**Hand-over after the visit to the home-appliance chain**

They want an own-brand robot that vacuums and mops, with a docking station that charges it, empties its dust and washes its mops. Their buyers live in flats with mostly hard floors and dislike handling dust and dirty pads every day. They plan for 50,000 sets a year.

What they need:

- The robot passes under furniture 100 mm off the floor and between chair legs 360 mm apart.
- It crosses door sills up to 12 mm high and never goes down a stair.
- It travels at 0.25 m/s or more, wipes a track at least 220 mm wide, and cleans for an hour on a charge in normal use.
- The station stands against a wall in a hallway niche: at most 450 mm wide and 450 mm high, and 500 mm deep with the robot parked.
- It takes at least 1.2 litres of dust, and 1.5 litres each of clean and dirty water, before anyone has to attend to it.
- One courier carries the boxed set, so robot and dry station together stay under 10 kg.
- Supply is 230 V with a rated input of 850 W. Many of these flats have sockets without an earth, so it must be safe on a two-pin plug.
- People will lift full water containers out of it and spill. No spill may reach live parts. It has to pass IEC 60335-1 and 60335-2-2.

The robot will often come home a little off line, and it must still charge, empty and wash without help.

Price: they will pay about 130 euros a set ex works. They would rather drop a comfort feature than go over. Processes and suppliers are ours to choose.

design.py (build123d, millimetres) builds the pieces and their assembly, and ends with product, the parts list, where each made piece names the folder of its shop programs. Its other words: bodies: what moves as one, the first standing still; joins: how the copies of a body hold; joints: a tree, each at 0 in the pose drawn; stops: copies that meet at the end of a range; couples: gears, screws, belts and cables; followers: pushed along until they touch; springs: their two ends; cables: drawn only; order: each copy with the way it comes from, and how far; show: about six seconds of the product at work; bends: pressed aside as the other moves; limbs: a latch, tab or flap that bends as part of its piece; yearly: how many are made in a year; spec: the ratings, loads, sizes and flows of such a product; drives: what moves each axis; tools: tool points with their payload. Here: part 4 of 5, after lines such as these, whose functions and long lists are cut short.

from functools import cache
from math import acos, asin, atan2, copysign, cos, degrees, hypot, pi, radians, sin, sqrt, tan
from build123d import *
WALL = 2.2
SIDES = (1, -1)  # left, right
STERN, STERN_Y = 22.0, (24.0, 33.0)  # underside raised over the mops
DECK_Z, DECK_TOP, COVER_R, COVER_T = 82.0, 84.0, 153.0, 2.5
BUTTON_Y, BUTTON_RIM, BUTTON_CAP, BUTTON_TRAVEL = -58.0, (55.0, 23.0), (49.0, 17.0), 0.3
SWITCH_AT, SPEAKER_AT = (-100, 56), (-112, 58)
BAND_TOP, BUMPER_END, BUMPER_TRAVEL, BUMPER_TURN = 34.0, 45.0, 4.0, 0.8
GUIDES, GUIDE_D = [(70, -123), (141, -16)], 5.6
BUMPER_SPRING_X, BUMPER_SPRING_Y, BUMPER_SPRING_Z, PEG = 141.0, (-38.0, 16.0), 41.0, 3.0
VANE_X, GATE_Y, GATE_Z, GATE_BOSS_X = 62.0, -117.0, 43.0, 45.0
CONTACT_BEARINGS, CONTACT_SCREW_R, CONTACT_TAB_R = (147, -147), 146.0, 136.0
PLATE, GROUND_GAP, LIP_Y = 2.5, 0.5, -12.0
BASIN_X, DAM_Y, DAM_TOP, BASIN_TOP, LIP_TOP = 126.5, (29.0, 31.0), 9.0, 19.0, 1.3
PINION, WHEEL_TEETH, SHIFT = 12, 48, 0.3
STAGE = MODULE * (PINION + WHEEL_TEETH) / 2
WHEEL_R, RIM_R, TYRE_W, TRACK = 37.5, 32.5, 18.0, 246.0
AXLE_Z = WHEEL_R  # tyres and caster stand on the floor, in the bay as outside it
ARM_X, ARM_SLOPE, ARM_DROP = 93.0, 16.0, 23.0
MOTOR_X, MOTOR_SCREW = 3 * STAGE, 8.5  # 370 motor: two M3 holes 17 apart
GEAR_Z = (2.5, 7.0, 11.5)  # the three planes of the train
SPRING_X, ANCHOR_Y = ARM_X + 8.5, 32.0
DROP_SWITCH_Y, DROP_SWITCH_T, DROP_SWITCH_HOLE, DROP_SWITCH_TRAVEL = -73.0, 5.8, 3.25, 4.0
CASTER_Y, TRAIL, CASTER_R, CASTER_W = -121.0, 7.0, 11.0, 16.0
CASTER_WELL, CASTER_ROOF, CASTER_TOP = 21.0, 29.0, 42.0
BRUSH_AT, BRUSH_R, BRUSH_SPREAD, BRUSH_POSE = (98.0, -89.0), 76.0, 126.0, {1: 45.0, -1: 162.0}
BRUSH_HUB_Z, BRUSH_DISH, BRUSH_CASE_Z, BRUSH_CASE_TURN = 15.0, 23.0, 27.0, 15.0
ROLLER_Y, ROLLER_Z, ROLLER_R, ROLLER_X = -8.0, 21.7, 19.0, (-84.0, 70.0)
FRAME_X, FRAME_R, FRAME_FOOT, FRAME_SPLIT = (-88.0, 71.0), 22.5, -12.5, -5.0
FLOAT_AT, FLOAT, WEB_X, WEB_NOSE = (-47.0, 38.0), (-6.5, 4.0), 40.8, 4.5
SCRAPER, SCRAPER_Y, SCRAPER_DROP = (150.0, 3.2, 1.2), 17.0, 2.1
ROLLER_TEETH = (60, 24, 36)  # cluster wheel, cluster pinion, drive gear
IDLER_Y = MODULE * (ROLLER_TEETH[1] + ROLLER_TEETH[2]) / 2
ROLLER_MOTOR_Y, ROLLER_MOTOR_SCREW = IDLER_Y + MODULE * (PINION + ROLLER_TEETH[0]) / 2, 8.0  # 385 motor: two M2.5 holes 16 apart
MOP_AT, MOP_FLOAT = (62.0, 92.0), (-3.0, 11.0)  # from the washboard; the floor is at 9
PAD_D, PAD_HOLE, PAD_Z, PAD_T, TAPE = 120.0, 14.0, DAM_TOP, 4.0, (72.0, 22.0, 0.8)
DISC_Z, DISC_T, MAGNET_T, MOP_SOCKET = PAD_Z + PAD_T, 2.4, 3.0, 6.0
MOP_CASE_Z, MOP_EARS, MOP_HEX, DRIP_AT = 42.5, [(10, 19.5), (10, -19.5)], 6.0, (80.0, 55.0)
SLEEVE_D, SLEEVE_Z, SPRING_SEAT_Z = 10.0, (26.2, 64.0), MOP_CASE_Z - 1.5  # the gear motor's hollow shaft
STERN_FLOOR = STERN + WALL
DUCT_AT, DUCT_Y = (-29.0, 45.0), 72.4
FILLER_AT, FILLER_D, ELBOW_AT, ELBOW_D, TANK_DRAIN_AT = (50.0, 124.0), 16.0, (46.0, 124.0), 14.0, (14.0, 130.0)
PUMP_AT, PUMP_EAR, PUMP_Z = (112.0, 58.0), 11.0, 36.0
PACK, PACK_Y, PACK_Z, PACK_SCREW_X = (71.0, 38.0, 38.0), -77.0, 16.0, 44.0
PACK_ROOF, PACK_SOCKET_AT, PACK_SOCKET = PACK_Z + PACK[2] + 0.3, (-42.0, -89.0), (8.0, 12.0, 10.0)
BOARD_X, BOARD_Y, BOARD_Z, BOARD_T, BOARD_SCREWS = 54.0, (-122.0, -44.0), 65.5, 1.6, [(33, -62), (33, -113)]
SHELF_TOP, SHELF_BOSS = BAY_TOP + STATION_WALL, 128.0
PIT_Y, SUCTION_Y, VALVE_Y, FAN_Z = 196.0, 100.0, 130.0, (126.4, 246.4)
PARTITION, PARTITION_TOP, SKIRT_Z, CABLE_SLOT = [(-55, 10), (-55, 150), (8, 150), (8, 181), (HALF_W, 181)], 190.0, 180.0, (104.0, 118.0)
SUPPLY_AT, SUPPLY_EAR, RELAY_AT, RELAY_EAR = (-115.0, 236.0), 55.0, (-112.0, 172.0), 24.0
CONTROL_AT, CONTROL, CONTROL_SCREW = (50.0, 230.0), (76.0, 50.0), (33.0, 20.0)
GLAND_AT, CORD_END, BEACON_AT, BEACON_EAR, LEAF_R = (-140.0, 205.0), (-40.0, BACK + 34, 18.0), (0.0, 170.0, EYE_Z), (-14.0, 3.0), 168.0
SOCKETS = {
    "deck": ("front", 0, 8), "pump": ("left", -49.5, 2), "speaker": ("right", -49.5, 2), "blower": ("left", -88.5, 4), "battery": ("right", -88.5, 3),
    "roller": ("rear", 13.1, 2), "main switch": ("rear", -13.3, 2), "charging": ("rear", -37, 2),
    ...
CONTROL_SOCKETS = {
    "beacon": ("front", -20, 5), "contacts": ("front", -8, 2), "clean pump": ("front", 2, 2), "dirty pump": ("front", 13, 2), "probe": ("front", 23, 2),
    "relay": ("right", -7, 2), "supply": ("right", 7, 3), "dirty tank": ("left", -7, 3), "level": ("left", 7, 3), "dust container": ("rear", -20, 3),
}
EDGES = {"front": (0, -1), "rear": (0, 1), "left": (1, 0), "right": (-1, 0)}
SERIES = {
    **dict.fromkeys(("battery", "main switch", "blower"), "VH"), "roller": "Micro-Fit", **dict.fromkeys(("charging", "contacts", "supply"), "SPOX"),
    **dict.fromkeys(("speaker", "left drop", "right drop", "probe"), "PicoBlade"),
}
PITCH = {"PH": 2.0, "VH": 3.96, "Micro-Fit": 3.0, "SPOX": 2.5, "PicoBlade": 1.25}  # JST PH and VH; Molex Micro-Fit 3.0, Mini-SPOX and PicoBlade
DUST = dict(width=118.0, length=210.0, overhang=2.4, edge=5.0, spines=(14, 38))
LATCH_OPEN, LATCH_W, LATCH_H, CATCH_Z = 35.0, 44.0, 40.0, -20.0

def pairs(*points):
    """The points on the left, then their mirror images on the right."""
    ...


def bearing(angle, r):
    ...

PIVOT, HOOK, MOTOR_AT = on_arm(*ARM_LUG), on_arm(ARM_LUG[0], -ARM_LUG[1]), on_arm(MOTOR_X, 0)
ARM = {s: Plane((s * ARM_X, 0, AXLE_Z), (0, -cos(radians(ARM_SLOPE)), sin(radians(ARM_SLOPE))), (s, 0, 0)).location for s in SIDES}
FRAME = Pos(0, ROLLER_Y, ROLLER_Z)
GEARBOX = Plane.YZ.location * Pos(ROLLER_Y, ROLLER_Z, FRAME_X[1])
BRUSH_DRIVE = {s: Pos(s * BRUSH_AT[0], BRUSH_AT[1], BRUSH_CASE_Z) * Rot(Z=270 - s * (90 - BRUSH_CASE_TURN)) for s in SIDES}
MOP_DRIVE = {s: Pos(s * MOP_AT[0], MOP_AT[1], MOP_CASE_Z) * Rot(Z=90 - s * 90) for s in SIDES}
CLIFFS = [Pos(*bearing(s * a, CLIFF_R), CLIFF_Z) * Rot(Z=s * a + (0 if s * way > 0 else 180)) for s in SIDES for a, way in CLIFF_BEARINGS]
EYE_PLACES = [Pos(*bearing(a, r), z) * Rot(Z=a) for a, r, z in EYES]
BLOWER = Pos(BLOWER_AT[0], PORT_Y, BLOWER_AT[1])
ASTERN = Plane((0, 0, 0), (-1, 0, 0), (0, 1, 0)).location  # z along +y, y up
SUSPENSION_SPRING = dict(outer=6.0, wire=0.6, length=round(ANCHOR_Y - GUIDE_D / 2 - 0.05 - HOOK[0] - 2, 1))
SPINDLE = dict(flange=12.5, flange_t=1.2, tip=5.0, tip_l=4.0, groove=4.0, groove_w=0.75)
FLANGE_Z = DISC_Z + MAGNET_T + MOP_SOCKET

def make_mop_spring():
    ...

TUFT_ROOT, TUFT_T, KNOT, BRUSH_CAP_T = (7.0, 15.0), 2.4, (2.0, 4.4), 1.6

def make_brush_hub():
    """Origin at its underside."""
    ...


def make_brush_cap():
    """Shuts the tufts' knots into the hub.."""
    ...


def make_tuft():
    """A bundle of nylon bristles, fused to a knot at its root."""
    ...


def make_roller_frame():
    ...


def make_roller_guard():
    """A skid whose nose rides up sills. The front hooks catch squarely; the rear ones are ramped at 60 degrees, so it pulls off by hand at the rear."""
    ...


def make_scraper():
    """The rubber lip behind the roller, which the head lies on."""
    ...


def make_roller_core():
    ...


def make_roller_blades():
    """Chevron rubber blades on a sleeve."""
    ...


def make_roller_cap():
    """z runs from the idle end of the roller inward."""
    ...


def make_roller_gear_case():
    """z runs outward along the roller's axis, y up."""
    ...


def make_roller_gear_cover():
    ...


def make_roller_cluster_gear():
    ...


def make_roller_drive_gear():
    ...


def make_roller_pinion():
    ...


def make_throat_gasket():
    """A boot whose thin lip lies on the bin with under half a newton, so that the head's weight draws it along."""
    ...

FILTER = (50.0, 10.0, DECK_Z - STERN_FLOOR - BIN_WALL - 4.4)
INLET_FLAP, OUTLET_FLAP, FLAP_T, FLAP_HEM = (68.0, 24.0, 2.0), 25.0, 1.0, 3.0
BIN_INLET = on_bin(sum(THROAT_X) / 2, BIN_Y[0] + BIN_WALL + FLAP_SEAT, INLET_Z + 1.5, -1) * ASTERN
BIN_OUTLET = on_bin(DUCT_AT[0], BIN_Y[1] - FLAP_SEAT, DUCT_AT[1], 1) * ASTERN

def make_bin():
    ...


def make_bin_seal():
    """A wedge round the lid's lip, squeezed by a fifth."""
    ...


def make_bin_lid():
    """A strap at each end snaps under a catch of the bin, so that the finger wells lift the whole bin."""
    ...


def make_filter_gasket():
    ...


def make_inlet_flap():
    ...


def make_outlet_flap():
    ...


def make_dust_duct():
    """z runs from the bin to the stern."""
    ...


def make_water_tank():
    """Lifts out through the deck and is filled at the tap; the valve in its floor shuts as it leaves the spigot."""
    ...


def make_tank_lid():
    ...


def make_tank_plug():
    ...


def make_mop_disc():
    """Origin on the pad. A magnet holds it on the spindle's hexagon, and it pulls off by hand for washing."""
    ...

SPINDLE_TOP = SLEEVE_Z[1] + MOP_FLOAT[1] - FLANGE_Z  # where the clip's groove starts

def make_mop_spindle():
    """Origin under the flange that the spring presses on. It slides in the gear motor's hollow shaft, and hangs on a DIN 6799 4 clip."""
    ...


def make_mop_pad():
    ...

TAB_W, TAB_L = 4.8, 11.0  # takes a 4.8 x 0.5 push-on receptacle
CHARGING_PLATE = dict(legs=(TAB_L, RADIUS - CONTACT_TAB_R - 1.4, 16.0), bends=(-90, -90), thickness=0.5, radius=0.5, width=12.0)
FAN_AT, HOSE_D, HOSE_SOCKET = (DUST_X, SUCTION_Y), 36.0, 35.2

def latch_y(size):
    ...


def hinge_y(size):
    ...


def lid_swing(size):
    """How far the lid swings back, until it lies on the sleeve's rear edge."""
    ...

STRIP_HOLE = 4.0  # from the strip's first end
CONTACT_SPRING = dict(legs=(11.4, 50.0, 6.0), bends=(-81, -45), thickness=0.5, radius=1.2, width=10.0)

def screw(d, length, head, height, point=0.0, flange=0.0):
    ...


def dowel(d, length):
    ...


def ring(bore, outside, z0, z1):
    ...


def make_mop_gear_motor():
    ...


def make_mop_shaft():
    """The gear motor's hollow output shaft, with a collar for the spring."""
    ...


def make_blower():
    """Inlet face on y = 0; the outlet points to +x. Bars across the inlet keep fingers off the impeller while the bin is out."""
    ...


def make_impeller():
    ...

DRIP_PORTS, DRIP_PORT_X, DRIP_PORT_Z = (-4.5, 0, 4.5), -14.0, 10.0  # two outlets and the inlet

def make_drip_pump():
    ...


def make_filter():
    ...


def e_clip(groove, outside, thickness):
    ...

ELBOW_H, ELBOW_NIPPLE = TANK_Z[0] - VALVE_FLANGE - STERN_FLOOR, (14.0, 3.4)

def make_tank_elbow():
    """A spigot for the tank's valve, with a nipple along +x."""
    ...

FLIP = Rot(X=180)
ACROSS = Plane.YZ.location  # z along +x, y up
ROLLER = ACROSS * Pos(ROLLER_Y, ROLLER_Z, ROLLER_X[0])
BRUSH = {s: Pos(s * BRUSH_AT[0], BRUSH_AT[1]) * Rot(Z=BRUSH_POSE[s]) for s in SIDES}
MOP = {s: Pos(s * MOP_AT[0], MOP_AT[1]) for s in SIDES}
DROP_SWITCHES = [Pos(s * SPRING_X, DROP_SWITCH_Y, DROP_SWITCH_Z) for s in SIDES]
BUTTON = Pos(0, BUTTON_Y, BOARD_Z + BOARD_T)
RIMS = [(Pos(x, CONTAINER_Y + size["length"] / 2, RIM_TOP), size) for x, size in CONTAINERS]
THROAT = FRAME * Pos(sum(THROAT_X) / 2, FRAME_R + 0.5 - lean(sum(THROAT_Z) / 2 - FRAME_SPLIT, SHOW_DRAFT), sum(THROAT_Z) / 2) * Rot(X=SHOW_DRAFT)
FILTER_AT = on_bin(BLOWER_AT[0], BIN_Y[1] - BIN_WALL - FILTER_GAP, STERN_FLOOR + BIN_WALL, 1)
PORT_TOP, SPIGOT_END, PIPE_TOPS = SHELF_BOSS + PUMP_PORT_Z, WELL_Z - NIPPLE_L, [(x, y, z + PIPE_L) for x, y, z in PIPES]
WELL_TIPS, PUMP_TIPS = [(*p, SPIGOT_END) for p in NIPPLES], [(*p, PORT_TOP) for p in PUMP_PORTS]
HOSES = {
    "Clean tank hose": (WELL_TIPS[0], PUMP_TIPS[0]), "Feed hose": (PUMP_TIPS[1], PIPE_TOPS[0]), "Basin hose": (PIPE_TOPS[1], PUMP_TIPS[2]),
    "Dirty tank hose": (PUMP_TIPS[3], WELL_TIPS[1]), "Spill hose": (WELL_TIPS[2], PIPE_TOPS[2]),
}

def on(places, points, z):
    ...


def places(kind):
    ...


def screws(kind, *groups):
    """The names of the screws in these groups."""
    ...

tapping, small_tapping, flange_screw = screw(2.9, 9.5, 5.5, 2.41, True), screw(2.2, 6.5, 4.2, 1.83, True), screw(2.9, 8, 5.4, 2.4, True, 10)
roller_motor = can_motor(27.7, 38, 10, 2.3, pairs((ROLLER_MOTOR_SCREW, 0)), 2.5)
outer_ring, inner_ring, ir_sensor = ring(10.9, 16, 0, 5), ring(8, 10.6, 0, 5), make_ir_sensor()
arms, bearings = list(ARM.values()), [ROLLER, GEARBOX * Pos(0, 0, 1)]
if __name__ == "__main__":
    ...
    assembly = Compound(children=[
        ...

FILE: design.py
        *[BRUSH[s] * Pos(0, 0, BRUSH_HUB_Z) * make_brush_hub() for s in SIDES],  # Brush hub
        *[BRUSH[s] * Pos(0, 0, BRUSH_HUB_Z) * Rot(Z=a) * make_tuft() for s in SIDES for a in (0, BRUSH_SPREAD)],  # Tuft
        *[BRUSH[s] * Pos(0, 0, BRUSH_HUB_Z) * make_brush_cap() for s in SIDES],  # Brush cap
        *[BRUSH[s] * Pos(0, 0, BRUSH_HUB_Z - BRUSH_CAP_T) * FLIP * screw(3, 8, 5.6, 2.4) for s in SIDES],  # Brush screw
        FRAME * make_roller_frame(),  # Roller frame-1
        FRAME * make_roller_guard(),  # Roller guard-1
        FRAME * Pos(sum(ROLLER_X) / 2, SCRAPER_Y, FRAME_FOOT - 2 - SCRAPER_DROP + SCRAPER[1] / 2) * ASTERN * make_scraper(),  # Scraper-1
        ACROSS * Pos(*FLOAT_AT, -50) * dowel(4, 100),  # Float pin-1
        THROAT * ASTERN * make_throat_gasket(),  # Throat gasket-1
        ROLLER * make_roller_core(),  # Roller core-1
        ROLLER * make_roller_blades(),  # Roller blades-1
        ROLLER * make_roller_cap(),  # Roller cap-1
        *[place * outer_ring for place in bearings],  # Bearing outer ring
        *[place * inner_ring for place in bearings],  # Bearing inner ring
        GEARBOX * make_roller_gear_case(),  # Roller gear case-1
        GEARBOX * make_roller_gear_cover(),  # Roller gear cover-1
        GEARBOX * make_roller_drive_gear(),  # Roller drive gear-1
        GEARBOX * Pos(0, IDLER_Y) * make_roller_cluster_gear(),  # Roller cluster gear-1
        GEARBOX * Pos(0, IDLER_Y, 1.8) * dowel(3, 14),  # Roller gear pin-1
        GEARBOX * Pos(0, ROLLER_MOTOR_Y) * roller_motor,  # Roller motor-1
        GEARBOX * Pos(0, ROLLER_MOTOR_Y, -7.9) * dowel(2.3, 22.7),  # Roller motor shaft-1
        GEARBOX * Pos(0, ROLLER_MOTOR_Y, 10.6) * make_roller_pinion(),  # Roller pinion-1
        *[place * screw(2.5, 5, 5, 2.1) for place in on([GEARBOX], pairs((ROLLER_MOTOR_SCREW, ROLLER_MOTOR_Y)), 2)],  # Roller motor screw
        Location() * make_bin(),  # Bin-1
        Location() * make_bin_lid(),  # Bin lid-1
        Location() * make_bin_seal(),  # Bin seal-1
        FILTER_AT * make_filter(),  # Filter-1
        FILTER_AT * Pos(0, 0, FILTER[2] / 2) * ASTERN * make_filter_gasket(),  # Filter gasket-1
        BIN_INLET * make_inlet_flap(),  # Inlet flap-1
        BIN_OUTLET * make_outlet_flap(),  # Outlet flap-1
        Pos(DUCT_AT[0], DUCT_Y, DUCT_AT[1]) * ASTERN * make_dust_duct(),  # Dust duct-1
        BLOWER * make_blower(),  # Blower-1
        BLOWER * make_impeller(),  # Impeller-1
        Location() * make_water_tank(),  # Water tank-1
        Location() * make_tank_lid(),  # Tank lid-1
        Pos(*FILLER_AT, DECK_TOP) * make_tank_plug(),  # Tank plug-1
        Pos(*ELBOW_AT, STERN_FLOOR) * make_tank_elbow(),  # Tank elbow-1
        Pos(*PUMP_AT, PUMP_Z) * make_drip_pump(),  # Drip pump-1
        *[MOP_DRIVE[s] * make_mop_gear_motor() for s in SIDES],  # Mop gear motor
        *[MOP[s] * Pos(0, 0, MOP_CASE_Z) * make_mop_shaft() for s in SIDES],  # Mop shaft
        *[MOP[s] * Pos(0, 0, FLANGE_Z) * make_mop_spindle() for s in SIDES],  # Mop spindle
        *[MOP[s] * Pos(0, 0, FLANGE_Z + SPINDLE_TOP) * Rot(Z=90) * e_clip(4, 9, 0.7) for s in SIDES],  # Mop clip
        *[MOP[s] * Pos(0, 0, FLANGE_Z + SPINDLE["flange_t"]) * make_mop_spring() for s in SIDES],  # Mop spring
        *[MOP[s] * Pos(0, 0, DISC_Z) * make_mop_disc() for s in SIDES],  # Mop disc
        *[MOP[s] * Pos(0, 0, DISC_Z - 0.2) * ring(TAPE[1], TAPE[0], 0, TAPE[2]) for s in SIDES],  # Hook tape
        *[MOP[s] * Pos(0, 0, PAD_Z) * make_mop_pad() for s in SIDES],  # Mop pad
        *[place * tapping for place in places("Screw")],  # Screw
        *[place * small_tapping for place in places("Small screw")],  # Small screw
        *[place * flange_screw for place in places("Flange screw")],  # Flange screw
        *[place * screw(3, 5, 5.6, 2.4) for place in places("Wheel motor screw")],  # Wheel motor screw
    ])


WHITE, BLACK, GREY, CHARCOAL = "#efeef3 plastic", "#232325 plastic", "#c4c5c6 plastic", "#3a3a3d plastic"
MADE = {
    ("ABS", WHITE): ["Chassis", "Top cover", "Button", "Bumper", "Battery cover"],
    ("ABS V0", WHITE): ["Sleeve"],
    ("ABS V0", BLACK): ["Base", "Shelf", "Well"],
    ("ABS", BLACK): ["Deck", "Dust container", "Water container", "Dust duct", "Dust spout", "Roller frame", "Roller guard", "Wheel hub"],
    ("ABS", CHARCOAL): ["Dust lid", "Water lid", "Latch", "Wash tray", "Roller core", "Bin lid"],
    ("ABS", GREY): ["Bumper retainer", "Mop disc"],
    ("ABS", "clear"): ["Water tank", "Tank lid"],
    ("PC", "clear"): ["Slit lens", "Bin"],
    ("PC", BLACK): ["Window"],
    ("PA6-GF30", BLACK): ["Arm case", "Arm cover", "Wheel gear", "Roller gear case", "Roller gear cover"],
    ("acetal (POM)", "#f3efe2 plastic"): ["Cluster gear", "Roller cluster gear", "Roller cap"],
    ("acetal (POM)", BLACK): ["Caster fork"],
    ("PA6", "#e6dcc0 plastic"): ["Wheel pinion", "Roller drive gear", "Roller pinion"],
    ("PA6", BLACK): ["Caster roller", "Brush hub", "Brush cap"],
    ("TPE", "black rubber"): ["Tyre"],
    ("TPE", "#e8741e plastic"): ["Roller blades"],
    ("silicone", "grey rubber"): ["Tank plug", "Dock seal"],
    ("rubber EPDM", "black rubber"): ["Motor cup", "Bin seal", "Inlet flap", "Outlet flap", "Throat gasket", "Scraper"],
    ("foam", "black foam"): ["Filter gasket", "Port gasket", "Pit gasket", "Motor seal", "Dust lid gasket", "Water lid gasket"],
    ("felt", "white felt"): ["Mop pad"],
    ("PVC", GREY): ["Wash pipe"],
    ("stainless steel 304", "stainless steel"): ["Suspension spring", "Bumper spring", "Mop spring", "Caster stem"],
    ("stainless steel 420", "stainless steel"): ["Mop spindle"],
    ("steel DC01", "zinc steel"): ["Pivot cap"],
    ("brass C260", "nickel"): ["Charging plate"],
    ("phosphor bronze", "nickel"): ["Contact spring"],
    ("FR4", "green"): ["Main board", "Station board"],
}


def unit(name, finish, grams=None, **more):
    return {"bought": name, "finish": finish, **({"grams": grams} if grams else {}), **more}


def tapped(d, pitch, points, z0, z1):
    return [{"male": False, "d": d, "pitch": pitch, "from": [x, y, z0], "to": [x, y, z1]} for x, y in points]


def shank(d, pitch, length):
    return [{"male": True, "d": d, "pitch": pitch, "from": [0, 0, 0], "to": [0, 0, -length]}]


def locked_screw(head, d, pitch, length):
    return unit(f"{head} head screw M{d} x {length} with locking patch, stainless A2", "stainless steel", material="stainless steel 304", threads=shank(d, pitch, length))


WHEEL_MOTOR = "370 DC motor 14.4 V 5 W 5200 rpm with Hall encoder and knurled shaft"
ROLLER_MOTOR = "385 DC motor 14.4 V 12 W 9000 rpm with PTC cut-out and knurled shaft"
BRUSH_MOTOR = "side brush gear motor 14.4 V 1 W, 40:1, 150 rpm, with PTC cut-out"
MOP_MOTOR = "worm gear motor 14.4 V 6 W, 50:1, 150 rpm, with PTC cut-out and sealed hollow hexagon shaft"
BLOWER_UNIT = "brushless blower fan motor 14.4 V 30 W 2500 Pa with driver and inlet guard"
START_SWITCH = "tactile switch 12 x 12, 2.5 N, square plunger"
DROP_SWITCH = "detector switch 12.8 x 5.8, 4 mm travel, 0.5 N"
SUCTION_MOTOR = "double-insulated through-flow vacuum motor 230 V 800 W 30000 rpm with thermal cut-out"
ROLLER_BEARING = "sealed stainless ball bearing 688-2RS, 8 x 16 x 5"
PINS = {"Lid pin": "2 x 14", "Gear pin": "2 x 18", "Axle pin": "3 x 16", "Pivot pin": "4 x 32", "Spring pin": "4 x 16", "Caster axle": "3 x 22", "Float pin": "4 x 100", "Roller gear pin": "3 x 14"}
BOUGHT = {
    "Foot": {"bought": "FOOT 14x2"},
    "Screw": {"bought": "TAPPING 2.9x9.5"},
    "Small screw": {"bought": "TAPPING 2.2x6.5"},
    "Flange screw": unit("flange head screw for plastics 2.9 x 8", "zinc steel", material="steel", threads=shank(2.9, -1.3, 8)),
    "Wheel motor screw": locked_screw("pan", 3, 0.5, 5),
    "Roller motor screw": locked_screw("pan", 2.5, 0.45, 5),
    "Brush screw": locked_screw("pan", 3, 0.5, 8),
    "Switch screw": {"bought": "TAPPING 2.2x13"},
    **{name: unit(f"pin {size} for plastics, knurled at its seat, stainless A2", "stainless steel", material="stainless steel 304") for name, size in PINS.items()},
    "Caster clip": {"bought": "DIN6799 3.2", "material": "stainless steel 304", "finish": "stainless steel"},
    "Mop clip": {"bought": "DIN6799 4", "material": "stainless steel 304", "finish": "stainless steel"},
    "Magnet": {"bought": "MAGNET 6x3"},
    "Bearing outer ring": unit(ROLLER_BEARING, "stainless steel", material="stainless steel 420"),
    "Bearing inner ring": unit(ROLLER_BEARING, "stainless steel", material="stainless steel 420"),
    "Axle bush": unit("sintered bronze bush 8 x 12 x 7", "bronze", material="sintered bronze"),
    "Gland": {"bought": "GLAND M12"},
    "Gland nut": {"bought": "ISO4035 M12x1.5"},
    "Main switch": {"bought": "SWITCH rocker"},
    "Start switch": unit(START_SWITCH, BLACK),
    "Start plunger": unit(START_SWITCH, "yellow plastic"),
    "Wheel motor": unit(WHEEL_MOTOR, "zinc steel", 58, threads=tapped(3, 0.5, [(0, s * MOTOR_SCREW) for s in SIDES], 0, -3.5)),
    "Wheel motor shaft": unit(WHEEL_MOTOR, "steel", material="steel"),
    "Roller motor": unit(ROLLER_MOTOR, "zinc steel", 80, threads=tapped(2.5, 0.45, pairs((ROLLER_MOTOR_SCREW, 0)), 0, -3.5)),
    "Roller motor shaft": unit(ROLLER_MOTOR, "steel", material="steel"),
    "Brush gear motor": unit(BRUSH_MOTOR, GREY, 52),
    "Brush shaft": unit(BRUSH_MOTOR, "steel", material="steel", threads=tapped(3, 0.5, [(0, 0)], BRUSH_HUB_Z + 2 - BRUSH_CASE_Z, BRUSH_HUB_Z + 8 - BRUSH_CASE_Z)),
    "Mop gear motor": unit(MOP_MOTOR, "zinc steel", 95),
    "Mop shaft": unit(MOP_MOTOR, "white plastic", material="acetal (POM)"),
    "Hook tape": unit("self-adhesive hook-and-loop hook tape, ring 72 x 22", "white plastic", material="PA6"),
    "Blower": unit(BLOWER_UNIT, BLACK, 95),
    "Impeller": unit(BLOWER_UNIT, GREY, 8),
    "Tuft": unit("nylon bristle tuft, 0.2 mm filaments, with a fused knot", "#77787a plastic", material="PA6"),
    "Battery": unit("lithium-ion battery pack, four 18650 cells, 14.4 V 2600 mAh, with protection board, thermistor and keyed plug", "blue plastic", 205),
    "Battery socket": unit("keyed three-pole snap-in socket 10 A, with leads and VH plug", "white plastic", 2),
    "Filter": unit("pleated filter cartridge E11, 50 x 52 x 10, with mesh and tapered frame", "white paper", 7),
    "Drip pump": unit("micro peristaltic water pump 14.4 V 1 W with two outlets, shut when stopped", BLACK, 16),
    "Tank elbow": unit("hose elbow, 9 mm spigot to 2.6 mm nipple", "white plastic", material="ABS"),
    "Speaker": unit("speaker 28 mm, 32 ohm 0.5 W", BLACK, 7),
    "Cliff sensor": unit("infrared cliff sensor module 3.3 V", BLACK, 2),
    "Infrared sensor": unit("infrared proximity and beacon sensor module 3.3 V", BLACK, 1.5),
    "Docking sensor": unit("infrared homing sensor module 3.3 V with two receivers", BLACK, 1.5),
    "Beacon": unit("infrared beacon module 5 V with a left and a right coded beam and a receiver", BLACK, 2.5),
    "Light gate": unit("slotted light gate sensor 3.3 V", BLACK, 1),
    "Drop switch": unit(DROP_SWITCH, BLACK, 0.7),
    "Drop plunger": unit(DROP_SWITCH, "red plastic", 0.1),
    "Suction motor": unit(SUCTION_MOTOR, "zinc steel", 650),
    "Suction rotor": unit(SUCTION_MOTOR, "aluminium", 300),
    "Water pump": unit("peristaltic water pump 24 V 6 W, 0.25 litres a minute, shut when stopped", GREY, 115),
    "Tank valve": unit("self-closing silicone slit valve for a 9 mm spigot", "grey rubber", material="silicone"),
    "Level sensor": unit("contactless capacitive water level sensor module 5 V", BLACK, 7),
    "Tray probe": unit("water level probe sensor 5 V with two stainless electrodes", BLACK, 9),
    "Presence sensor": unit("Hall switch sensor module 5 V", BLACK, 1.5),
    "Hose clip": unit("spring band hose clip 10 mm", "stainless steel", material="stainless steel 304"),
    "Motor filter": unit("washable foam and fleece motor filter 41 x 49 x 10", "white fabric", 2),
    "Exhaust filter": unit("pleated exhaust filter cartridge E11, 72 x 96 x 45", "white paper", 30),
    "Drain hose": unit("silicone hose 7 x 10", "clear", material="silicone"),
    **{name: unit(f"silicone hose 7 x 10, cut for the {name.lower()}", "clear", material="silicone") for name in HOSES},
    "Power supply": unit("enclosed class II power supply 230 V to 24 V 48 W, with fuse", BLACK, 210),
    "Relay": unit("enclosed solid-state relay 230 V 10 A with fuse, 24 V input", BLACK, 45),
    "Mains plug": unit("moulded mains plug CEE 7/17, 230 V 16 A", BLACK, 45),
    "Dust hose": unit("spiral-reinforced suction hose with soft cuffs, 32 mm bore", GREY, material="TPE"),
    "Dust bag": unit("nonwoven dust bag 1.5 litres with non-return flap and a card collar whose pull tab draws a shutter", "white fabric", 28),
}
PIECES = {name: {"folder": name.lower().replace(" ", "_"), "material": material, "finish": finish} for (material, finish), names in MADE.items() for name in names} | BOUGHT
PIECES["Contact spring"]["flexible"] = True


def copies(name, *numbers):
    return [f"{name}-{k}" for k in numbers]


def each(k, *names):
    return [f"{name}-{k}" for name in names]


def put(names, way=None, travel=60, **more):
    return {"put": [names] if isinstance(names, str) else names, **({"from": list(way), "travel": travel} if way else {}), **more}


def group(name, *steps):
    return {"group": name, "steps": list(steps)}


def hinge(name, base, at, axis, **more):
    return {"name": name, "type": "hinge", "on": base, "moves": name, "at": list(at), "axis": list(axis), **more}


def slide(name, base, at, axis, span, **more):
    return {**hinge(name, base, at, axis, **more), "type": "slide", "range": list(span)}


def at(place, *point):
    return [round(v, 3) for v in (place * Pos(*point)).position]


X, Y, Z, MINUS_X, MINUS_Y, MINUS_Z = (1, 0, 0), (0, 1, 0), (0, 0, 1), (-1, 0, 0), (0, -1, 0), (0, 0, -1)
TRAVEL = 400.0
OUTSIDE = {"robot": TRAVEL}

BODIES = {
    "station": ["Base-1"],
    "robot": [
        *each(1, "Chassis", "Deck", "Top cover", "Main switch", "Main board", "Start switch", "Battery", "Battery socket", "Battery cover", "Speaker", "Bin", "Bin lid", "Bin seal", "Filter", "Filter gasket", "Inlet flap", "Outlet flap"),
        *each(1, "Dust duct", "Blower", "Water tank", "Tank lid", "Tank plug", "Tank elbow", "Drip pump", "Docking sensor"), "Tank valve-3",
        *copies("Magnet", *range(1, 9)), *copies("Cliff sensor", 1, 2, 3, 4), *copies("Infrared sensor", 1, 2, 3, 4), *copies("Port gasket", 3, 4),
        *[c for k in (1, 2) for c in each(k, "Charging plate", "Light gate", "Drop switch", "Switch screw", "Brush gear motor", "Mop gear motor", "Bumper spring", "Suspension spring", "Pivot cap")],
        *screws("Screw", "deck", "board", "drives", "air and water", "plates", "pivots"), *screws("Small screw", "cliffs", "gates", "eyes", "battery"), *screws("Flange screw", "cradles", "anchors", "guides"),
    ],
    "bumper": [*each(1, "Bumper", "Bumper retainer", "Slit lens", "Window"), *screws("Small screw", "bumper")],
    "button": each(1, "Button", "Start plunger"),
    "caster swivel": each(1, "Caster fork", "Caster stem", "Caster clip", "Caster axle"),
    "caster roller": ["Caster roller-1"],
    "roller float": [
        *each(1, "Roller frame", "Roller guard", "Scraper", "Float pin", "Throat gasket", "Roller cap", "Bearing inner ring", "Roller gear case", "Roller gear cover", "Roller gear pin", "Roller motor"),
        "Bearing outer ring-2", *copies("Roller motor screw", 1, 2), *screws("Small screw", "gearbox"),
    ],
    "roller": [*each(1, "Roller core", "Roller blades", "Roller drive gear", "Bearing outer ring"), "Bearing inner ring-2"],
    "roller idler": ["Roller cluster gear-1"],
    "roller rotor": each(1, "Roller motor shaft", "Roller pinion"),
    "blower": ["Impeller-1"],
    "suction": ["Suction rotor-1"],
}
JOINS = [
    *[[c, "Base-1", "glue"] for c in copies("Foot", 1, 2, 3, 4)],
    ["Wash tray-1", "Base-1", "rests"], ["Dock seal-1", "Base-1", "snap"],
    *[[c, "Shelf-1", "glue"] for c in copies("Wash pipe", 1, 2, 3) + ["Pit gasket-1"]], ["Drain hose-1", "Wash pipe-2", "press"],
    ["Dust hose-1", "Shelf-1", "press"], ["Dust hose-1", "Well-1", "press"], ["Motor cup-1", "Shelf-1", "press"], ["Suction motor-1", "Motor cup-1", "press"], ["Exhaust filter-1", "Suction motor-1", "press"],
    *[[c, "Well-1", "glue"] for c in copies("Port gasket", 1, 2) + ["Motor seal-1"]],
    *[[c, "Well-1", "rests"] for c in ["Dust container-1"] + copies("Water container", 1, 2)],
    ["Dust spout-1", "Dust container-1", "glue"], ["Dust bag-1", "Dust spout-1", "rests"], ["Dust bag-1", "Dust container-1", "rests"], ["Motor filter-1", "Dust container-1", "rests"],
    *[[*each(k, "Tank valve", "Water container"), "snap"] for k in (1, 2)], ["Tank valve-3", "Water tank-1", "snap"],
    *[[f"Magnet-{k}", name, "glue"] for k, name in enumerate([*copies("Mop disc", 1, 2), "Dust container-1", *copies("Water container", 1, 2)], 9)],
    *[[c, "Deck-1", "glue"] for c in copies("Magnet", 1, 2, 3, 4)], *[[c, "Top cover-1", "glue"] for c in copies("Magnet", 5, 6, 7, 8)],
    *[[f"Magnet-{k}", f"Magnet-{k + 4}", "magnet"] for k in (1, 2, 3, 4)],
    ["Main switch-1", "Deck-1", "snap"], ["Battery socket-1", "Chassis-1", "snap"], ["Start switch-1", "Main board-1", "solder"], ["Button-1", "Start plunger-1", "rests"], ["Speaker-1", "Chassis-1", "glue"],
    ["Slit lens-1", "Bumper-1", "glue"], ["Window-1", "Bumper-1", "glue"],
    ["Caster stem-1", "Caster fork-1", "press"], ["Caster axle-1", "Caster fork-1", "press"], ["Caster clip-1", "Caster stem-1", "snap"],
    ["Float pin-1", "Roller frame-1", "press"], ["Roller guard-1", "Roller frame-1", "snap"], ["Scraper-1", "Roller guard-1", "glue"], ["Throat gasket-1", "Roller frame-1", "glue"],
    ["Roller blades-1", "Roller core-1", "overmould"], ["Bearing outer ring-1", "Roller core-1", "press"], ["Bearing inner ring-1", "Roller cap-1", "press"],
    ["Bearing outer ring-2", "Roller gear case-1", "press"], ["Bearing inner ring-2", "Roller drive gear-1", "press"],
    ["Roller gear pin-1", "Roller gear case-1", "press"], ["Roller pinion-1", "Roller motor shaft-1", "press"],
    ["Bin-1", "Chassis-1", "rests"], ["Bin seal-1", "Bin lid-1", "glue"], ["Bin lid-1", "Bin-1", "snap"], ["Filter gasket-1", "Filter-1", "glue"], ["Inlet flap-1", "Bin-1", "glue"], ["Outlet flap-1", "Bin-1", "glue"],
    ["Dust duct-1", "Chassis-1", "glue"], ["Port gasket-3", "Blower-1", "glue"], ["Port gasket-4", "Dust duct-1", "glue"],
    ["Tank lid-1", "Water tank-1", "weld"], ["Tank plug-1", "Tank lid-1", "press"], ["Tank elbow-1", "Chassis-1", "glue"], ["Water tank-1", "Chassis-1", "rests"],
]
JOINTS = [
    {**slide("robot", "station", (0, 0, AXLE_Z), MINUS_Y, (0, TRAVEL)), "lifts_off": True, "comes_out": True},
    {**hinge("bumper", "robot", (0, GUIDES[0][1], BAND_TOP), Y, about=list(Z), after={"bumper.slide": BUMPER_TRAVEL / 2}), "type": "turn-slide",
     "range": {"slide": [0, BUMPER_TRAVEL], "turn": [-BUMPER_TURN, BUMPER_TURN]}},
    slide("button", "robot", at(BUTTON, 0, 0, 4), MINUS_Z, (0, BUTTON_TRAVEL)),
    hinge("caster swivel", "robot", (0, CASTER_Y, CASTER_ROOF), Z),
    hinge("caster roller", "caster swivel", (0, CASTER_Y + TRAIL, CASTER_R), X),
    hinge("roller float", "robot", (0, *FLOAT_AT), X, range=list(FLOAT), lifted=True, after=OUTSIDE),
    hinge("roller", "roller float", (0, ROLLER_Y, ROLLER_Z), X),  # the blades sweep the floor rearward, up the scraper and into the throat
    hinge("roller idler", "roller float", at(GEARBOX, 0, IDLER_Y, 10), X),
    hinge("roller rotor", "roller float", at(GEARBOX, 0, ROLLER_MOTOR_Y, 0), X),
    hinge("blower", "robot", at(BLOWER, 0, 20, 0), Y),
    hinge("suction", "station", (*FAN_AT, FAN_Z[0] + 13), Z),
]
STOPS = [
    *[{"joint": "robot", "at": 0, "between": [name, "Base-1"]} for name in copies("Tyre", 1, 2)],
    {"joint": "bumper.slide", "at": 0, "between": ["Bumper retainer-1", "Chassis-1"]},
    *[{"joint": "bumper.slide", "at": BUMPER_TRAVEL, "between": [name, "Chassis-1"]} for name in each(1, "Bumper", "Bumper retainer")],
    {"joint": "roller float", "at": FLOAT[0], "between": ["Roller frame-1", "Chassis-1"]},
    {"joint": "roller float", "at": FLOAT[1], "between": ["Roller frame-1", "Deck-1"]},
]
COUPLES = [
    {"follows": "roller idler", "drive": "roller", "ratio": -ROLLER_TEETH[2] / ROLLER_TEETH[1], "between": ["Roller cluster gear-1", "Roller drive gear-1"]},
    {"follows": "roller rotor", "drive": "roller idler", "ratio": -ROLLER_TEETH[0] / PINION, "between": ["Roller pinion-1", "Roller cluster gear-1"]},
]
DRIVES = [
    {"joint": "roller", "by": each(1, "Roller motor", "Roller motor shaft"), "rated": 0.05, "peak": 0.25, "speed": 7200},
    {"joint": "blower", "by": each(1, "Blower", "Impeller"), "rated": 0.012, "peak": 0.03, "speed": 90000},
    {"joint": "suction", "by": each(1, "Suction motor", "Suction rotor"), "rated": 0.17, "peak": 0.5, "speed": 180000},
]
SPRINGS, FOLLOWERS, SUBASSEMBLIES = [], [], []

for k, (s, side) in enumerate(zip(SIDES, ("left", "right")), 1):
    arm, wheel, rotor, plunger, brush, mop, disc_float = (f"{side} {name}" for name in ("arm", "wheel", "rotor", "drop switch", "brush", "mop", "mop float"))
    idlers, clusters, pins, tufts = [f"{side} idler {n}" for n in (1, 2)], *(copies(name, 2 * k - 1, 2 * k) for name in ("Cluster gear", "Gear pin", "Tuft"))
    case, outward, inward = f"Arm case-{k}", (s, 0, 0), (-s, 0, 0)
    BODIES |= {
        arm: [*each(k, "Arm case", "Arm cover", "Wheel motor", "Axle pin", "Axle bush", "Pivot pin", "Spring pin"), *pins, *screws("Small screw", s), *screws("Wheel motor screw", s)],
        wheel: [*each(k, "Wheel gear", "Wheel hub", "Tyre"), *screws("Screw", s)],
        idlers[0]: clusters[:1], idlers[1]: clusters[1:],
        rotor: each(k, "Wheel motor shaft", "Wheel pinion"),
        plunger: each(k, "Drop plunger"),
        brush: [*each(k, "Brush shaft", "Brush hub", "Brush cap", "Brush screw"), *tufts],
        mop: each(k, "Mop shaft", "Mop spring"),
        disc_float: [*each(k, "Mop spindle", "Mop clip", "Mop disc", "Hook tape", "Mop pad"), f"Magnet-{8 + k}"],
    }
    JOINS += [
        *[[c, case, "press"] for c in pins + each(k, "Axle pin", "Pivot pin", "Spring pin")],
        [*each(k, "Axle bush", "Arm cover"), "press"], [*each(k, "Wheel pinion", "Wheel motor shaft"), "press"], [*each(k, "Tyre", "Wheel hub"), "overmould"],
        [*each(k, "Mop clip", "Mop spindle"), "snap"], [f"Magnet-{8 + k}", f"Mop spindle-{k}", "magnet"], [*each(k, "Hook tape", "Mop disc"), "glue"],
        [*each(k, "Mop pad", "Hook tape"), "snap"],
    ]
    JOINTS += [
        hinge(arm, "robot", (s * SPRING_X, *PIVOT), MINUS_X, range=[0, ARM_DROP], lifted=True, after=OUTSIDE),
        hinge(wheel, arm, (s * TRACK / 2, 0, AXLE_Z), X),
        hinge(idlers[0], arm, at(ARM[s], 2 * STAGE, 0, GEAR_Z[1]), X),
        hinge(idlers[1], arm, at(ARM[s], STAGE, 0, GEAR_Z[2]), X),
        hinge(rotor, arm, at(ARM[s], MOTOR_X, 0, 0), X),
        slide(plunger, "robot", at(DROP_SWITCHES[k - 1], 0, 3, DROP_SWITCH_T / 2), Y, (0, DROP_SWITCH_TRAVEL)),
        hinge(brush, "robot", at(BRUSH_DRIVE[s], 0, 0, 0), (0, 0, -s)),
        hinge(mop, "robot", at(MOP_DRIVE[s], 0, 0, 0), (0, 0, s)),
        slide(disc_float, mop, at(MOP[s], 0, 0, sum(SLEEVE_Z) / 2), MINUS_Z, MOP_FLOAT, lifted=True, after=OUTSIDE),
    ]
    STOPS += [
        {"joint": arm, "at": 0, "between": [case, "Deck-1"]}, {"joint": arm, "at": ARM_DROP, "between": [case, "Chassis-1"]},
        {"joint": disc_float, "at": MOP_FLOAT[0], "between": each(k, "Mop spindle", "Mop shaft")}, {"joint": disc_float, "at": MOP_FLOAT[1], "between": each(k, "Mop clip", "Mop shaft")},
    ]
    FOLLOWERS += [{"joint": plunger, "between": [f"Drop plunger-{k}", case], "toward": 1}]
    COUPLES += [{"follows": a, "drive": b, "ratio": -WHEEL_TEETH / PINION, "between": pair} for a, b, pair in (
        (idlers[1], wheel, [clusters[1], f"Wheel gear-{k}"]), (idlers[0], idlers[1], clusters), (rotor, idlers[0], [f"Wheel pinion-{k}", clusters[0]]))]
    DRIVES += [
        {"joint": wheel, "by": each(k, "Wheel motor", "Wheel motor shaft"), "rated": 0.16, "peak": 0.6, "speed": 490},
        {"joint": brush, "by": each(k, "Brush gear motor", "Brush shaft"), "rated": 0.03, "peak": 0.1, "speed": 900},
        {"joint": mop, "by": each(k, "Mop gear motor", "Mop shaft"), "rated": 0.2, "peak": 0.5, "speed": 900},
    ]
    SPRINGS += [
        {"copy": f"Suspension spring-{k}", "from": [arm, [s * SPRING_X, HOOK[0] + 2, HOOK[1]]], "to": ["robot", [s * SPRING_X, HOOK[0] + 2 + SUSPENSION_SPRING["length"], HOOK[1]]]},
        {"copy": f"Bumper spring-{k}", "from": ["robot", [s * BUMPER_SPRING_X, BUMPER_SPRING_Y[0] + PEG / 2 + 0.05, BUMPER_SPRING_Z]], "to": ["bumper", [s * BUMPER_SPRING_X, BUMPER_SPRING_Y[1] - PEG / 2 - 0.05, BUMPER_SPRING_Z]]},
        {"copy": f"Mop spring-{k}", "from": [disc_float, at(MOP[s], 0, 0, FLANGE_Z + SPINDLE["flange_t"])], "to": [mop, at(MOP[s], 0, 0, SPRING_SEAT_Z)]},
    ]
    SUBASSEMBLIES += [
        group(f"{side} arm cover", put(f"Arm cover-{k}"), put(f"Axle bush-{k}", outward)),
        group(f"{side} tyred wheel", put(f"Wheel hub-{k}"), put(f"Tyre-{k}", outward)),
        group(f"{side} wheel module", put(case), put(each(k, "Wheel motor", "Wheel motor shaft"), inward), put(screws("Wheel motor screw", s), outward), put(f"Wheel pinion-{k}", outward),
              put(pins + [f"Axle pin-{k}"], outward), put(clusters[0], outward), put(clusters[1], outward), put(f"Wheel gear-{k}", outward), put(f"@{side} arm cover", outward),
              put(screws("Small screw", s), outward), put(each(k, "Pivot pin", "Spring pin"), outward), put(f"@{side} tyred wheel", outward), put(screws("Screw", s), outward)),
        group(f"{side} side brush", put(f"Brush hub-{k}"), put(tufts, MINUS_Z), put(f"Brush cap-{k}", MINUS_Z)),
        group(f"{side} mop", put(f"Mop disc-{k}"), put([f"Magnet-{8 + k}", f"Hook tape-{k}"], MINUS_Z), put(f"Mop pad-{k}", MINUS_Z)),
    ]


def flap(name, place, height, swing):
    """A rubber flap that is glued along its top edge, and that the air bends open."""
    root = height / 2 - FLAP_HEM
    return {"name": name.lower(), "of": f"{name}-1", "box": [[-40, -height, -1], [40, root, FLAP_T + 1]], "at": at(place, 0, root, FLAP_T), "axis": list(X), "range": [0, swing]}


LIMBS = [flap("Inlet flap", BIN_INLET, INLET_FLAP[1], 60), flap("Outlet flap", BIN_OUTLET, OUTLET_FLAP, 40)]
LIDS = []
for k, ((rim, size), name, n) in enumerate(zip(RIMS, ("dust", "clean water", "dirty water"), (1, 1, 2)), 1):
    kind = "Dust" if size is DUST else "Water"
    box, cover, seal = each(n, f"{kind} container", f"{kind} lid", f"{kind} lid gasket")
    lid_name, latch_name, pins = f"{name} lid", f"{name} latch", copies("Lid pin", *range(4 * k - 3, 4 * k + 1))
    BODIES |= {lid_name: [cover, seal, *pins], latch_name: [f"Latch-{k}"]}
    JOINS += [[seal, cover, "glue"], *[[c, cover, "press"] for c in pins]]
    JOINTS += [
        hinge(lid_name, "station", at(rim, 0, hinge_y(size), 0), MINUS_X, range=[0, lid_swing(size)], after={latch_name: LATCH_OPEN}, holds_by="hand"),
        hinge(latch_name, lid_name, at(rim, 0, latch_y(size), 0), MINUS_X, range=[0, LATCH_OPEN], holds_by="hand"),  # swings freely; shut, the gasket's 10 N holds it by friction
    ]
    STOPS += [{"joint": lid_name, "at": lid_swing(size), "between": [cover, "Sleeve-1"]}, {"joint": latch_name, "at": LATCH_OPEN, "between": [f"Latch-{k}", cover]}]
    fittings = [put(c, Z, 150) for c in each(1, "Dust spout", "Motor filter", "Dust bag")] if size is DUST else [put(f"Tank valve-{n}", MINUS_Z)]
    LIDS += [
        group(f"{name} cover", put(cover), put(seal, MINUS_Z)),
        group(f"{name} container", put(box), put(f"Magnet-{10 + k}", MINUS_Z), *fittings,
              put(f"@{name} cover", Z), put(f"Latch-{k}", MINUS_Y), put(pins[::2], X, 120), put(pins[1::2], MINUS_X, 120)),
    ]

NIPPLE_OWNERS = dict(zip(WELL_TIPS + PUMP_TIPS + PIPE_TOPS, ["Well-1"] * 3 + copies("Water pump", 1, 1, 2, 2) + copies("Wash pipe", 1, 2, 3)))
for k, (name, tips) in enumerate(HOSES.items(), 1):
    clips = copies("Hose clip", 2 * k - 1, 2 * k)
    JOINS += [*[[f"{name}-1", NIPPLE_OWNERS[tip], "press"] for tip in tips], *[[clip, f"{name}-1", "clamp"] for clip in clips]]
    SUBASSEMBLIES += [group(name.lower(), put(f"{name}-1"), *[put(clip, Z if tip in WELL_TIPS else MINUS_Z, 20) for clip, tip in zip(clips, tips)])]

ORDER = [
    *SUBASSEMBLIES,
    group("caster", put("Caster fork-1"), put("Caster stem-1", MINUS_Z), put("Caster roller-1", MINUS_Z), put("Caster axle-1", X)),
    group("brush roller", put("Roller core-1"), put("Roller blades-1", X, 170), put(each(1, "Bearing outer ring", "Bearing inner ring"), MINUS_X), put("Roller cap-1", MINUS_X)),
    group("roller gearbox", put("Roller gear case-1"), put(each(2, "Bearing outer ring", "Bearing inner ring"), X), put(each(1, "Roller motor", "Roller motor shaft"), MINUS_X),
          put(copies("Roller motor screw", 1, 2), X), put(each(1, "Roller pinion", "Roller gear pin"), X), put("Roller drive gear-1", X), put("Roller cluster gear-1", X),
          put("Roller gear cover-1", X), put(screws("Small screw", "gearbox")[:2], X)),
    group("roller guard", put("Roller guard-1"), put("Scraper-1", MINUS_Z)),
    group("roller unit", put("Roller frame-1"), put("Float pin-1", X, 160), put("Throat gasket-1", Y), put("@brush roller", MINUS_Z), put("@roller gearbox", X),
          put(screws("Small screw", "gearbox")[2:], X), put("@roller guard", MINUS_Z)),
    group("bumper", put("Bumper-1"), put("Slit lens-1", Y, 170), put("Window-1", X, 100), put("Bumper retainer-1", MINUS_Z), put(screws("Small screw", "bumper"), MINUS_Z)),
    group("tank", put("Water tank-1"), put("Tank lid-1", Z), put("Tank valve-3", MINUS_Z), put("Tank plug-1", Z)),
    group("filter", put("Filter-1"), put("Filter gasket-1", Y)),
    group("bin lid", put("Bin lid-1"), put("Bin seal-1", MINUS_Z)),
    group("bin", put("Bin-1"), put("Inlet flap-1", path=[[0, 8, 0], [0, 0, 60]]), put("Outlet flap-1", Y), put("@filter", Z, 70), put("@bin lid", Z)),
    group("board", put("Main board-1"), put(each(1, "Start switch", "Start plunger"), Z), put("Button-1", Z)),
    group("deck", put("Deck-1"), put(copies("Magnet", 1, 2, 3, 4) + copies("Charging plate", 1, 2) + ["Main switch-1"], Z), put(screws("Screw", "plates"), Z),
          put(copies("Infrared sensor", 1, 2, 3, 4) + ["Docking sensor-1"], MINUS_Z), put(screws("Small screw", "eyes"), MINUS_Z)),
    group("cover", put("Top cover-1"), put(copies("Magnet", 5, 6, 7, 8), MINUS_Z)),
    group("robot", put("Chassis-1"), put(copies("Cliff sensor", 1, 2, 3, 4) + each(1, "Speaker", "Battery socket"), Z, 80), put(screws("Small screw", "cliffs"), Z, 80),
          put("@caster", MINUS_Z), put("Caster clip-1", path=[[0, -8, 0], [0, 0, 60]]),
          *[put(each(k, f"{name} gear motor", f"{name} shaft"), Z, 90) for name in ("Brush", "Mop") for k in (1, 2)], put(screws("Screw", "drives"), Z, 80),
          put(copies("Mop spring", 1, 2), MINUS_Z), put(copies("Mop spindle", 1, 2), MINUS_Z, 80), put(copies("Mop clip", 1, 2), path=[[0, -8, 0], [0, 0, 30]]),
          put("Dust duct-1", path=[[0, -16, 0], [0, 0, 80]]), put(each(1, "Blower", "Impeller"), Z, 80), put("Drip pump-1", Z, 80), put(screws("Screw", "air and water"), Z, 80),
          put(copies("Port gasket", 3, 4), path=[[0, -6, 0], [0, 0, 80]]), put("Tank elbow-1", Z, 80), put("@roller unit", Z, 100), put("@left wheel module", Z, 100), put("@right wheel module", Z, 100),
          put(copies("Pivot cap", 1, 2), Z, 80), put(screws("Screw", "pivots") + screws("Flange screw", "cradles"), Z, 80), *[put(each(k, "Drop switch", "Drop plunger"), Z) for k in (1, 2)], put(copies("Switch screw", 1, 2), Z),
          put(copies("Suspension spring", 1, 2), Z), put("@bumper", Z, 80),
          put(screws("Flange screw", "anchors", "guides"), Z, 80), put(copies("Bumper spring", 1, 2) + copies("Light gate", 1, 2), Z), put(screws("Small screw", "gates"), Z),
          put("@board", Z), put(screws("Screw", "board"), Z),
          # The deck comes wired. Its three plugs, for sensors, switch and charging plates, go into the board while it is held 80 above its seat.
          put("@deck", Z, 80), put(screws("Screw", "deck"), MINUS_Z, 90), put("Battery-1", MINUS_Z), put("Battery cover-1", MINUS_Z), put(screws("Small screw", "battery"), MINUS_Z),
          put("@left side brush", MINUS_Z), put("@right side brush", MINUS_Z), put(copies("Brush screw", 1, 2), MINUS_Z), put("@left mop", MINUS_Z), put("@right mop", MINUS_Z),
          put("@bin", Z, 80), put("@tank", Z, 80), put("@cover", Z)),
    group("suction unit", put(each(1, "Suction motor", "Suction rotor")), put("Exhaust filter-1", MINUS_Z, 80)),
    group("shelf", put("Shelf-1"), put("Beacon-1", MINUS_Z), put(screws("Small screw", "beacon"), MINUS_Z), put("Gland-1", Z), put("Gland nut-1", MINUS_Z),
          put(copies("Water pump", 1, 2) + copies("Contact spring", 1, 2) + each(1, "Power supply", "Relay", "Station board", "Tray probe"), Z, 160), put(screws("Screw", "units"), Z, 160),
          put(copies("Wash pipe", 1, 2, 3) + ["Pit gasket-1"], MINUS_Z), put("Drain hose-1", MINUS_Z), *[put(f"@{name.lower()}", Z, 140) for name in HOSES],
          put("Motor cup-1", Z, 140), put("@suction unit", Z, 140), put("Dust hose-1", Z, 140)),
    group("well", put("Well-1"), put(copies("Port gasket", 1, 2) + ["Level sensor-1"], Z, 100), put(screws("Screw", "level"), Z),
          put(["Motor seal-1", *copies("Presence sensor", 1, 2)], MINUS_Z, 80), put(screws("Small screw", "presence"), MINUS_Z, 80)),
    *LIDS,
    put("Base-1"), put(copies("Foot", 1, 2, 3, 4), MINUS_Z, 20), put("Dock seal-1", MINUS_Y, 220),
    put("@shelf", Z, 130), put(screws("Screw", "shelf"), Z, 140), put("Mains plug-1", Y), put("@well", Z, 90), put(screws("Screw", "well"), Z, 130),
    # The hoses' upper clips are set and the leads plugged now, while the sides are open; for service, the sleeve lifts off again after six screws.
    put("Sleeve-1", Z, 310), put(screws("Screw", "sleeve"), Z),
    *[put(f"@{name} container", Z, 130) for name in ("dust", "clean water", "dirty water")],
    put("Wash tray-1", path=[[0, 0, DAM_TOP - PLATE + 0.5], [0, -200, 0]]), put("@robot", MINUS_Y, 220),
]


def socket(name, lead=0.0, pin=0.0):
    """A point in the mouth of a board's socket, or so far in front of it."""
    if name in SOCKETS:
        (edge, along, _), x, y, z = SOCKETS[name], (-BOARD_X, BOARD_X), BOARD_Y, BOARD_Z
    else:
        (edge, along, _), z = CONTROL_SOCKETS[name], SHELF_BOSS
        x, y = ((c - size / 2, c + size / 2) for c, size in zip(CONTROL_AT, CONTROL))
        along += CONTROL_AT[EDGES[edge][0] != 0]
    u, v = EDGES[edge]
    return (x[u > 0] + u * lead if u else along + pin, y[v > 0] + v * lead if v else along + pin, z + BOARD_T + 2.4)


def cable(d, finish, *corners, on="robot", ends_on=None, widest=12):
    """Straight runs between the corners, joined by the widest bends that fit. A lead to a moving body hangs free over its last bend."""
    points = [Vector(c) for c in corners]
    runs = [b - a for a, b in zip(points, points[1:])]
    turns = [0, *(tan(radians(a.get_angle(b)) / 2) for a, b in zip(runs, runs[1:])), 0]
    fits = [run.length / max(a + b, 1e-6) for run, a, b in zip(runs, turns, turns[1:])]
    way = [(points[0], runs[0])]
    for k, corner in enumerate(points[1:-1], 1):
        before, after, r = runs[k - 1].normalized(), runs[k].normalized(), min(fits[k - 1], fits[k], widest * d)
        crown = corner + (after - before).normalized() * r * (hypot(1, turns[k]) - 1)
        way += [(corner - before * r * turns[k], before), *[(crown, before + after)] * (turns[k] > 0.5), (corner + after * r * turns[k], after)]
    if ends_on:
        way = way[: -1 - (turns[-2] > 0.5)]
    way = [step for step, (ahead, _) in zip(way, [*way[1:], (points[-1], None)]) if (ahead - step[0]).length > 0.5]
    stops = [(on, *step) for step in way] + [(ends_on or on, points[-1], runs[-1])]
    return {"d": d, "finish": finish, "through": [[body, [round(v, 2) for v in p], [round(v, 4) for v in t.normalized()]] for body, p, t in stops]}


def plugged(name, d, finish, lead, *corners, pin=0.0, **bodies):
    return cable(d, finish, socket(name, 0, pin), socket(name, lead, pin), *corners, **bodies)


def twin(name, d, lead, *corners, pin=0.0, crossed=False, **bodies):
    """A red and a black wire, side by side from pin 1 (plus) and the other pole of a socket. Crossed in the plug, they turn a motor the other way."""
    u, v = EDGES[(SOCKETS | CONTROL_SOCKETS)[name][0]]
    points = [Vector(c) for c in (socket(name, 0, pin), socket(name, lead, pin), *corners)]
    mirrored = SERIES.get(name) == "Micro-Fit"  # counts its pins from the other side
    side, sides = Vector(-v, u) if crossed != mirrored else Vector(v, -u), []
    for before, after in zip([points[0], *points], [*points[1:], points[-1]]):
        run = (after - before).normalized()
        side = (side - run * side.dot(run)).normalized()
        sides.append(side * (d / 2 + 0.15))
    return [cable(d, finish, *(p + offset * s for p, offset in zip(points, sides)), **bodies) for s, finish in zip(SIDES, (POWER, MAINS))]


def flipped(s, *points):
    return [(s * x, y, z) for x, y, z in points]


POWER, SIGNAL, MAINS, HOSE = "red plastic", "grey plastic", "black rubber", "clear"
EYE_BACKS, CLIFF_TOPS = [at(place, 0, 4, 0) for place in EYE_PLACES], [at(place, 0, 0, 7) for place in CLIFFS]
DRIP_PUMP = [(PUMP_AT[0] + DRIP_PORT_X, PUMP_AT[1] + y, PUMP_Z + DRIP_PORT_Z) for y in DRIP_PORTS]
TANK_OUTLET = (ELBOW_AT[0] + ELBOW_NIPPLE[0], ELBOW_AT[1], STERN_FLOOR + ELBOW_NIPPLE[1])
TABS, TAB_TIP = [bearing(a, CONTACT_TAB_R - 0.25) for a in CONTACT_BEARINGS], DECK_TOP - TAB_L - CHARGING_PLATE["radius"]
LEAF_TAILS = [(*bearing(a, LEAF_R + 9 + STRIP_HOLE - 0.6), SHELF_BOSS + CONTACT_SPRING["thickness"]) for a in CONTACT_BEARINGS]

# Robot. Rails: 14.4 V from the pack through a 10 A plug, the 10 A fuse and the main switch, 1.8 A in normal cleaning, 4.1 A at full power and 9 A for the
# moment of a jam; 24 V, 0.8 A from the charging plates to the MAX1873 charger (1 A, 16.8 V), which runs unless the controller stops it;
# 3.3 V, 0.3 A from a step-down converter that pack or plates feed, so that a flat robot wakes in its station.
# Wheels: a DRV8871 bridge each (0.53 A limit, 0.6 N m), five-core lead with the Hall encoder. Roller, brushes, mops, pump and speaker: a
# low-side transistor and a freewheel diode each, two-core leads; shunts show the controller a jam of roller, brush or mop, and it stops them.
# The left brush and the left mop are wired crossed, so that each pair turns opposed. The left charging plate and the left contact spring are plus.
# Blower: its own driver, a twin lead for power, a 10 A plug. The roller has a 7 A plug and the charging lead a 3 A one; the 2 A plugs
# carry 1.1 A at most, and the 1 A plugs of speaker and drop switches 0.1 A.
# Eyes and docking sensor: one harness with an eight-pole plug. Cliff sensors and light gates: three-core leads to controller inputs;
# drop switches: two-core. The start button stops the run, and the main switch cuts every drive. No motor has a brake.
# Station. Rails: 230 V, 3.7 A from the cord to the fused relay and the supply; 24 V, 2 A from the supply to the station board.
# Suction motor: the relay, switched by the board. Pumps and charging contacts: a transistor each on the board. Beacon: five-core lead.
# The feed pump runs only while the probe in the basin is dry, the dirty tank is in its place, and the level sensor finds under 1.8 litres
# in it; the drain pump needs the last two, and the suction motor the dust container. Probe: two-core lead; the other sensors: three-core.
CABLES = [
    plugged("main switch", 3.6, POWER, 15, (-72, -20, 72), (-72, 36, 72), (SWITCH_AT[0] + 3.5, 43, 68), (SWITCH_AT[0] + 3.5, SWITCH_AT[1] - 2.4, 68)),
    plugged("charging", 1.5, POWER, 7, (-69, -28, 77), (-70, 104, 77), (-50, 108, 68), (56, 108, 67), (*TABS[0], 64), (*TABS[0], TAB_TIP), pin=PITCH["SPOX"] / 2),
    plugged("charging", 1.5, MAINS, 5, (-71, -30, 77), (-72, 96, 77), (*TABS[1], 62), (*TABS[1], TAB_TIP), pin=-PITCH["SPOX"] / 2),
    *twin("roller", 1.8, 12, (4, -8, 74), at(GEARBOX, 0, ROLLER_MOTOR_Y + 8, -38), ends_on="roller float"),
    *twin("blower", 1.8, 20, (89, -60, 77), (89, 99, 77), (66, 103.5, 72), (36, 103.5, 72), at(BLOWER, 7, 31, 12.1), pin=-PITCH["VH"]),
    *twin("pump", 1, 14, (89, -41, 72), (90, 43, 71), (PUMP_AT[0] + 17, PUMP_AT[1], 66), (PUMP_AT[0] + 17, PUMP_AT[1], PUMP_Z + 13)),
    *twin("speaker", 1, 22, (-78, 10, 56), (-78, 44, 54), (*SPEAKER_AT, 50), (*SPEAKER_AT, STERN_FLOOR + 6.5)),
    *twin("left mop", 1.2, 36, (90, 50, 67), (104, 78, 74), at(MOP_DRIVE[1], 42, 0, 20.5), crossed=True),
    *twin("right mop", 1.2, 32, (-86, 10, 62), (-87, 62, 64), (-104, 80, 74), at(MOP_DRIVE[-1], 42, 0, 20.5)),
    plugged("deck", 2, SIGNAL, 8, EYE_BACKS[0]),
    plugged("deck", 2, SIGNAL, 8, (-40, -126, 78), (-76, -90, 77), (-120, -68, 72), (-124, -32, 66), EYE_BACKS[3], pin=-6),
    plugged("deck", 2, SIGNAL, 8, (40, -126, 78), (86, -84, 74), (86, 60, 74), (82, 104, 68), (70, 134, 67), (50, 145.5, 70), (25, 151.8, 74), at(EYE_PLACES[4], -7, 0, 0), pin=6),
    # water: from the tank's valve to the pump, and on to a nozzle over each mop
    cable(3.5, HOSE, TANK_OUTLET, (80.5, *TANK_OUTLET[1:]), (81.5, 84, TANK_OUTLET[2]), (82, *DRIP_PUMP[2][1:]), DRIP_PUMP[2], widest=3.5),
    cable(3.5, HOSE, DRIP_PUMP[0], (*DRIP_AT, DRIP_PUMP[0][2]), (*DRIP_AT, STERN + 10)),
    cable(3.5, HOSE, DRIP_PUMP[1], (70, *DRIP_PUMP[1][1:]), (72, 62, 74), (74, 104.5, 76), (-77, 104.5, 75), (-DRIP_AT[0], DRIP_AT[1], 66), (-DRIP_AT[0], DRIP_AT[1], STERN + 10), widest=3.5),
]
for k, (s, side) in enumerate(zip(SIDES, ("left", "right"))):
    front, flank, can = CLIFF_TOPS[2 * k], CLIFF_TOPS[2 * k + 1], at(BRUSH_DRIVE[s], 28, 0, 31)
    CABLES += [
        plugged(f"{side} wheel", 3, POWER, 18, *flipped(s, (25, -26, 46), (23, MOTOR_AT[0], 49)), at(ARM[s], MOTOR_X, 0, -36.8), ends_on=f"{side} arm"),
        *twin(f"{side} brush", 1, 16, can, crossed=side == "left"),
        plugged("deck", 2, SIGNAL, 11, *flipped(s, (40, -130, 76), (72, -100, 75)), EYE_BACKS[1 + k], pin=3 * s),
        plugged(f"{side} gate", 2, SIGNAL, 9, *flipped(s, (VANE_X, GATE_Y, 60), (VANE_X, GATE_Y, GATE_Z + 4))),
        plugged(f"{side} front cliff", 2, SIGNAL, 12, (*front[:2], 56), front),
        plugged(f"{side} side cliff", 2, SIGNAL, 54, (*flank[:2], 62), flank),
        *twin(f"{side} drop", 1, 30, *flipped(s, (SPRING_X, -90, 54), (SPRING_X, DROP_SWITCH_Y - 2.2, MOTOR_AT[1]))),
    ]
for pin, finish in zip((PITCH["VH"], 0, -PITCH["VH"]), (POWER, SIGNAL, MAINS)):
    x, y, level = PACK_SOCKET_AT[0], SOCKETS["battery"][1] + pin, PACK_ROOF + WALL + 3
    CABLES += [
        cable(1.6, finish, (-PACK[0] / 2, y, PACK_Z + 8), (x, y, PACK_Z + 8), (x, y, PACK_ROOF - PACK_SOCKET[2])),
        plugged("battery", 1.6, finish, 6, (-BOARD_X - 6, y, level), (x - PACK_SOCKET[0] / 2 - 1, y, level), pin=pin),
    ]


RELAY_TOP, SLOT_X = SHELF_BOSS + 24, sum(CABLE_SLOT) / 2
CORD_IN, MOTOR_OUT = (RELAY_AT[0] - 10, RELAY_AT[1] - 6), (RELAY_AT[0] + 12, RELAY_AT[1] - 8)
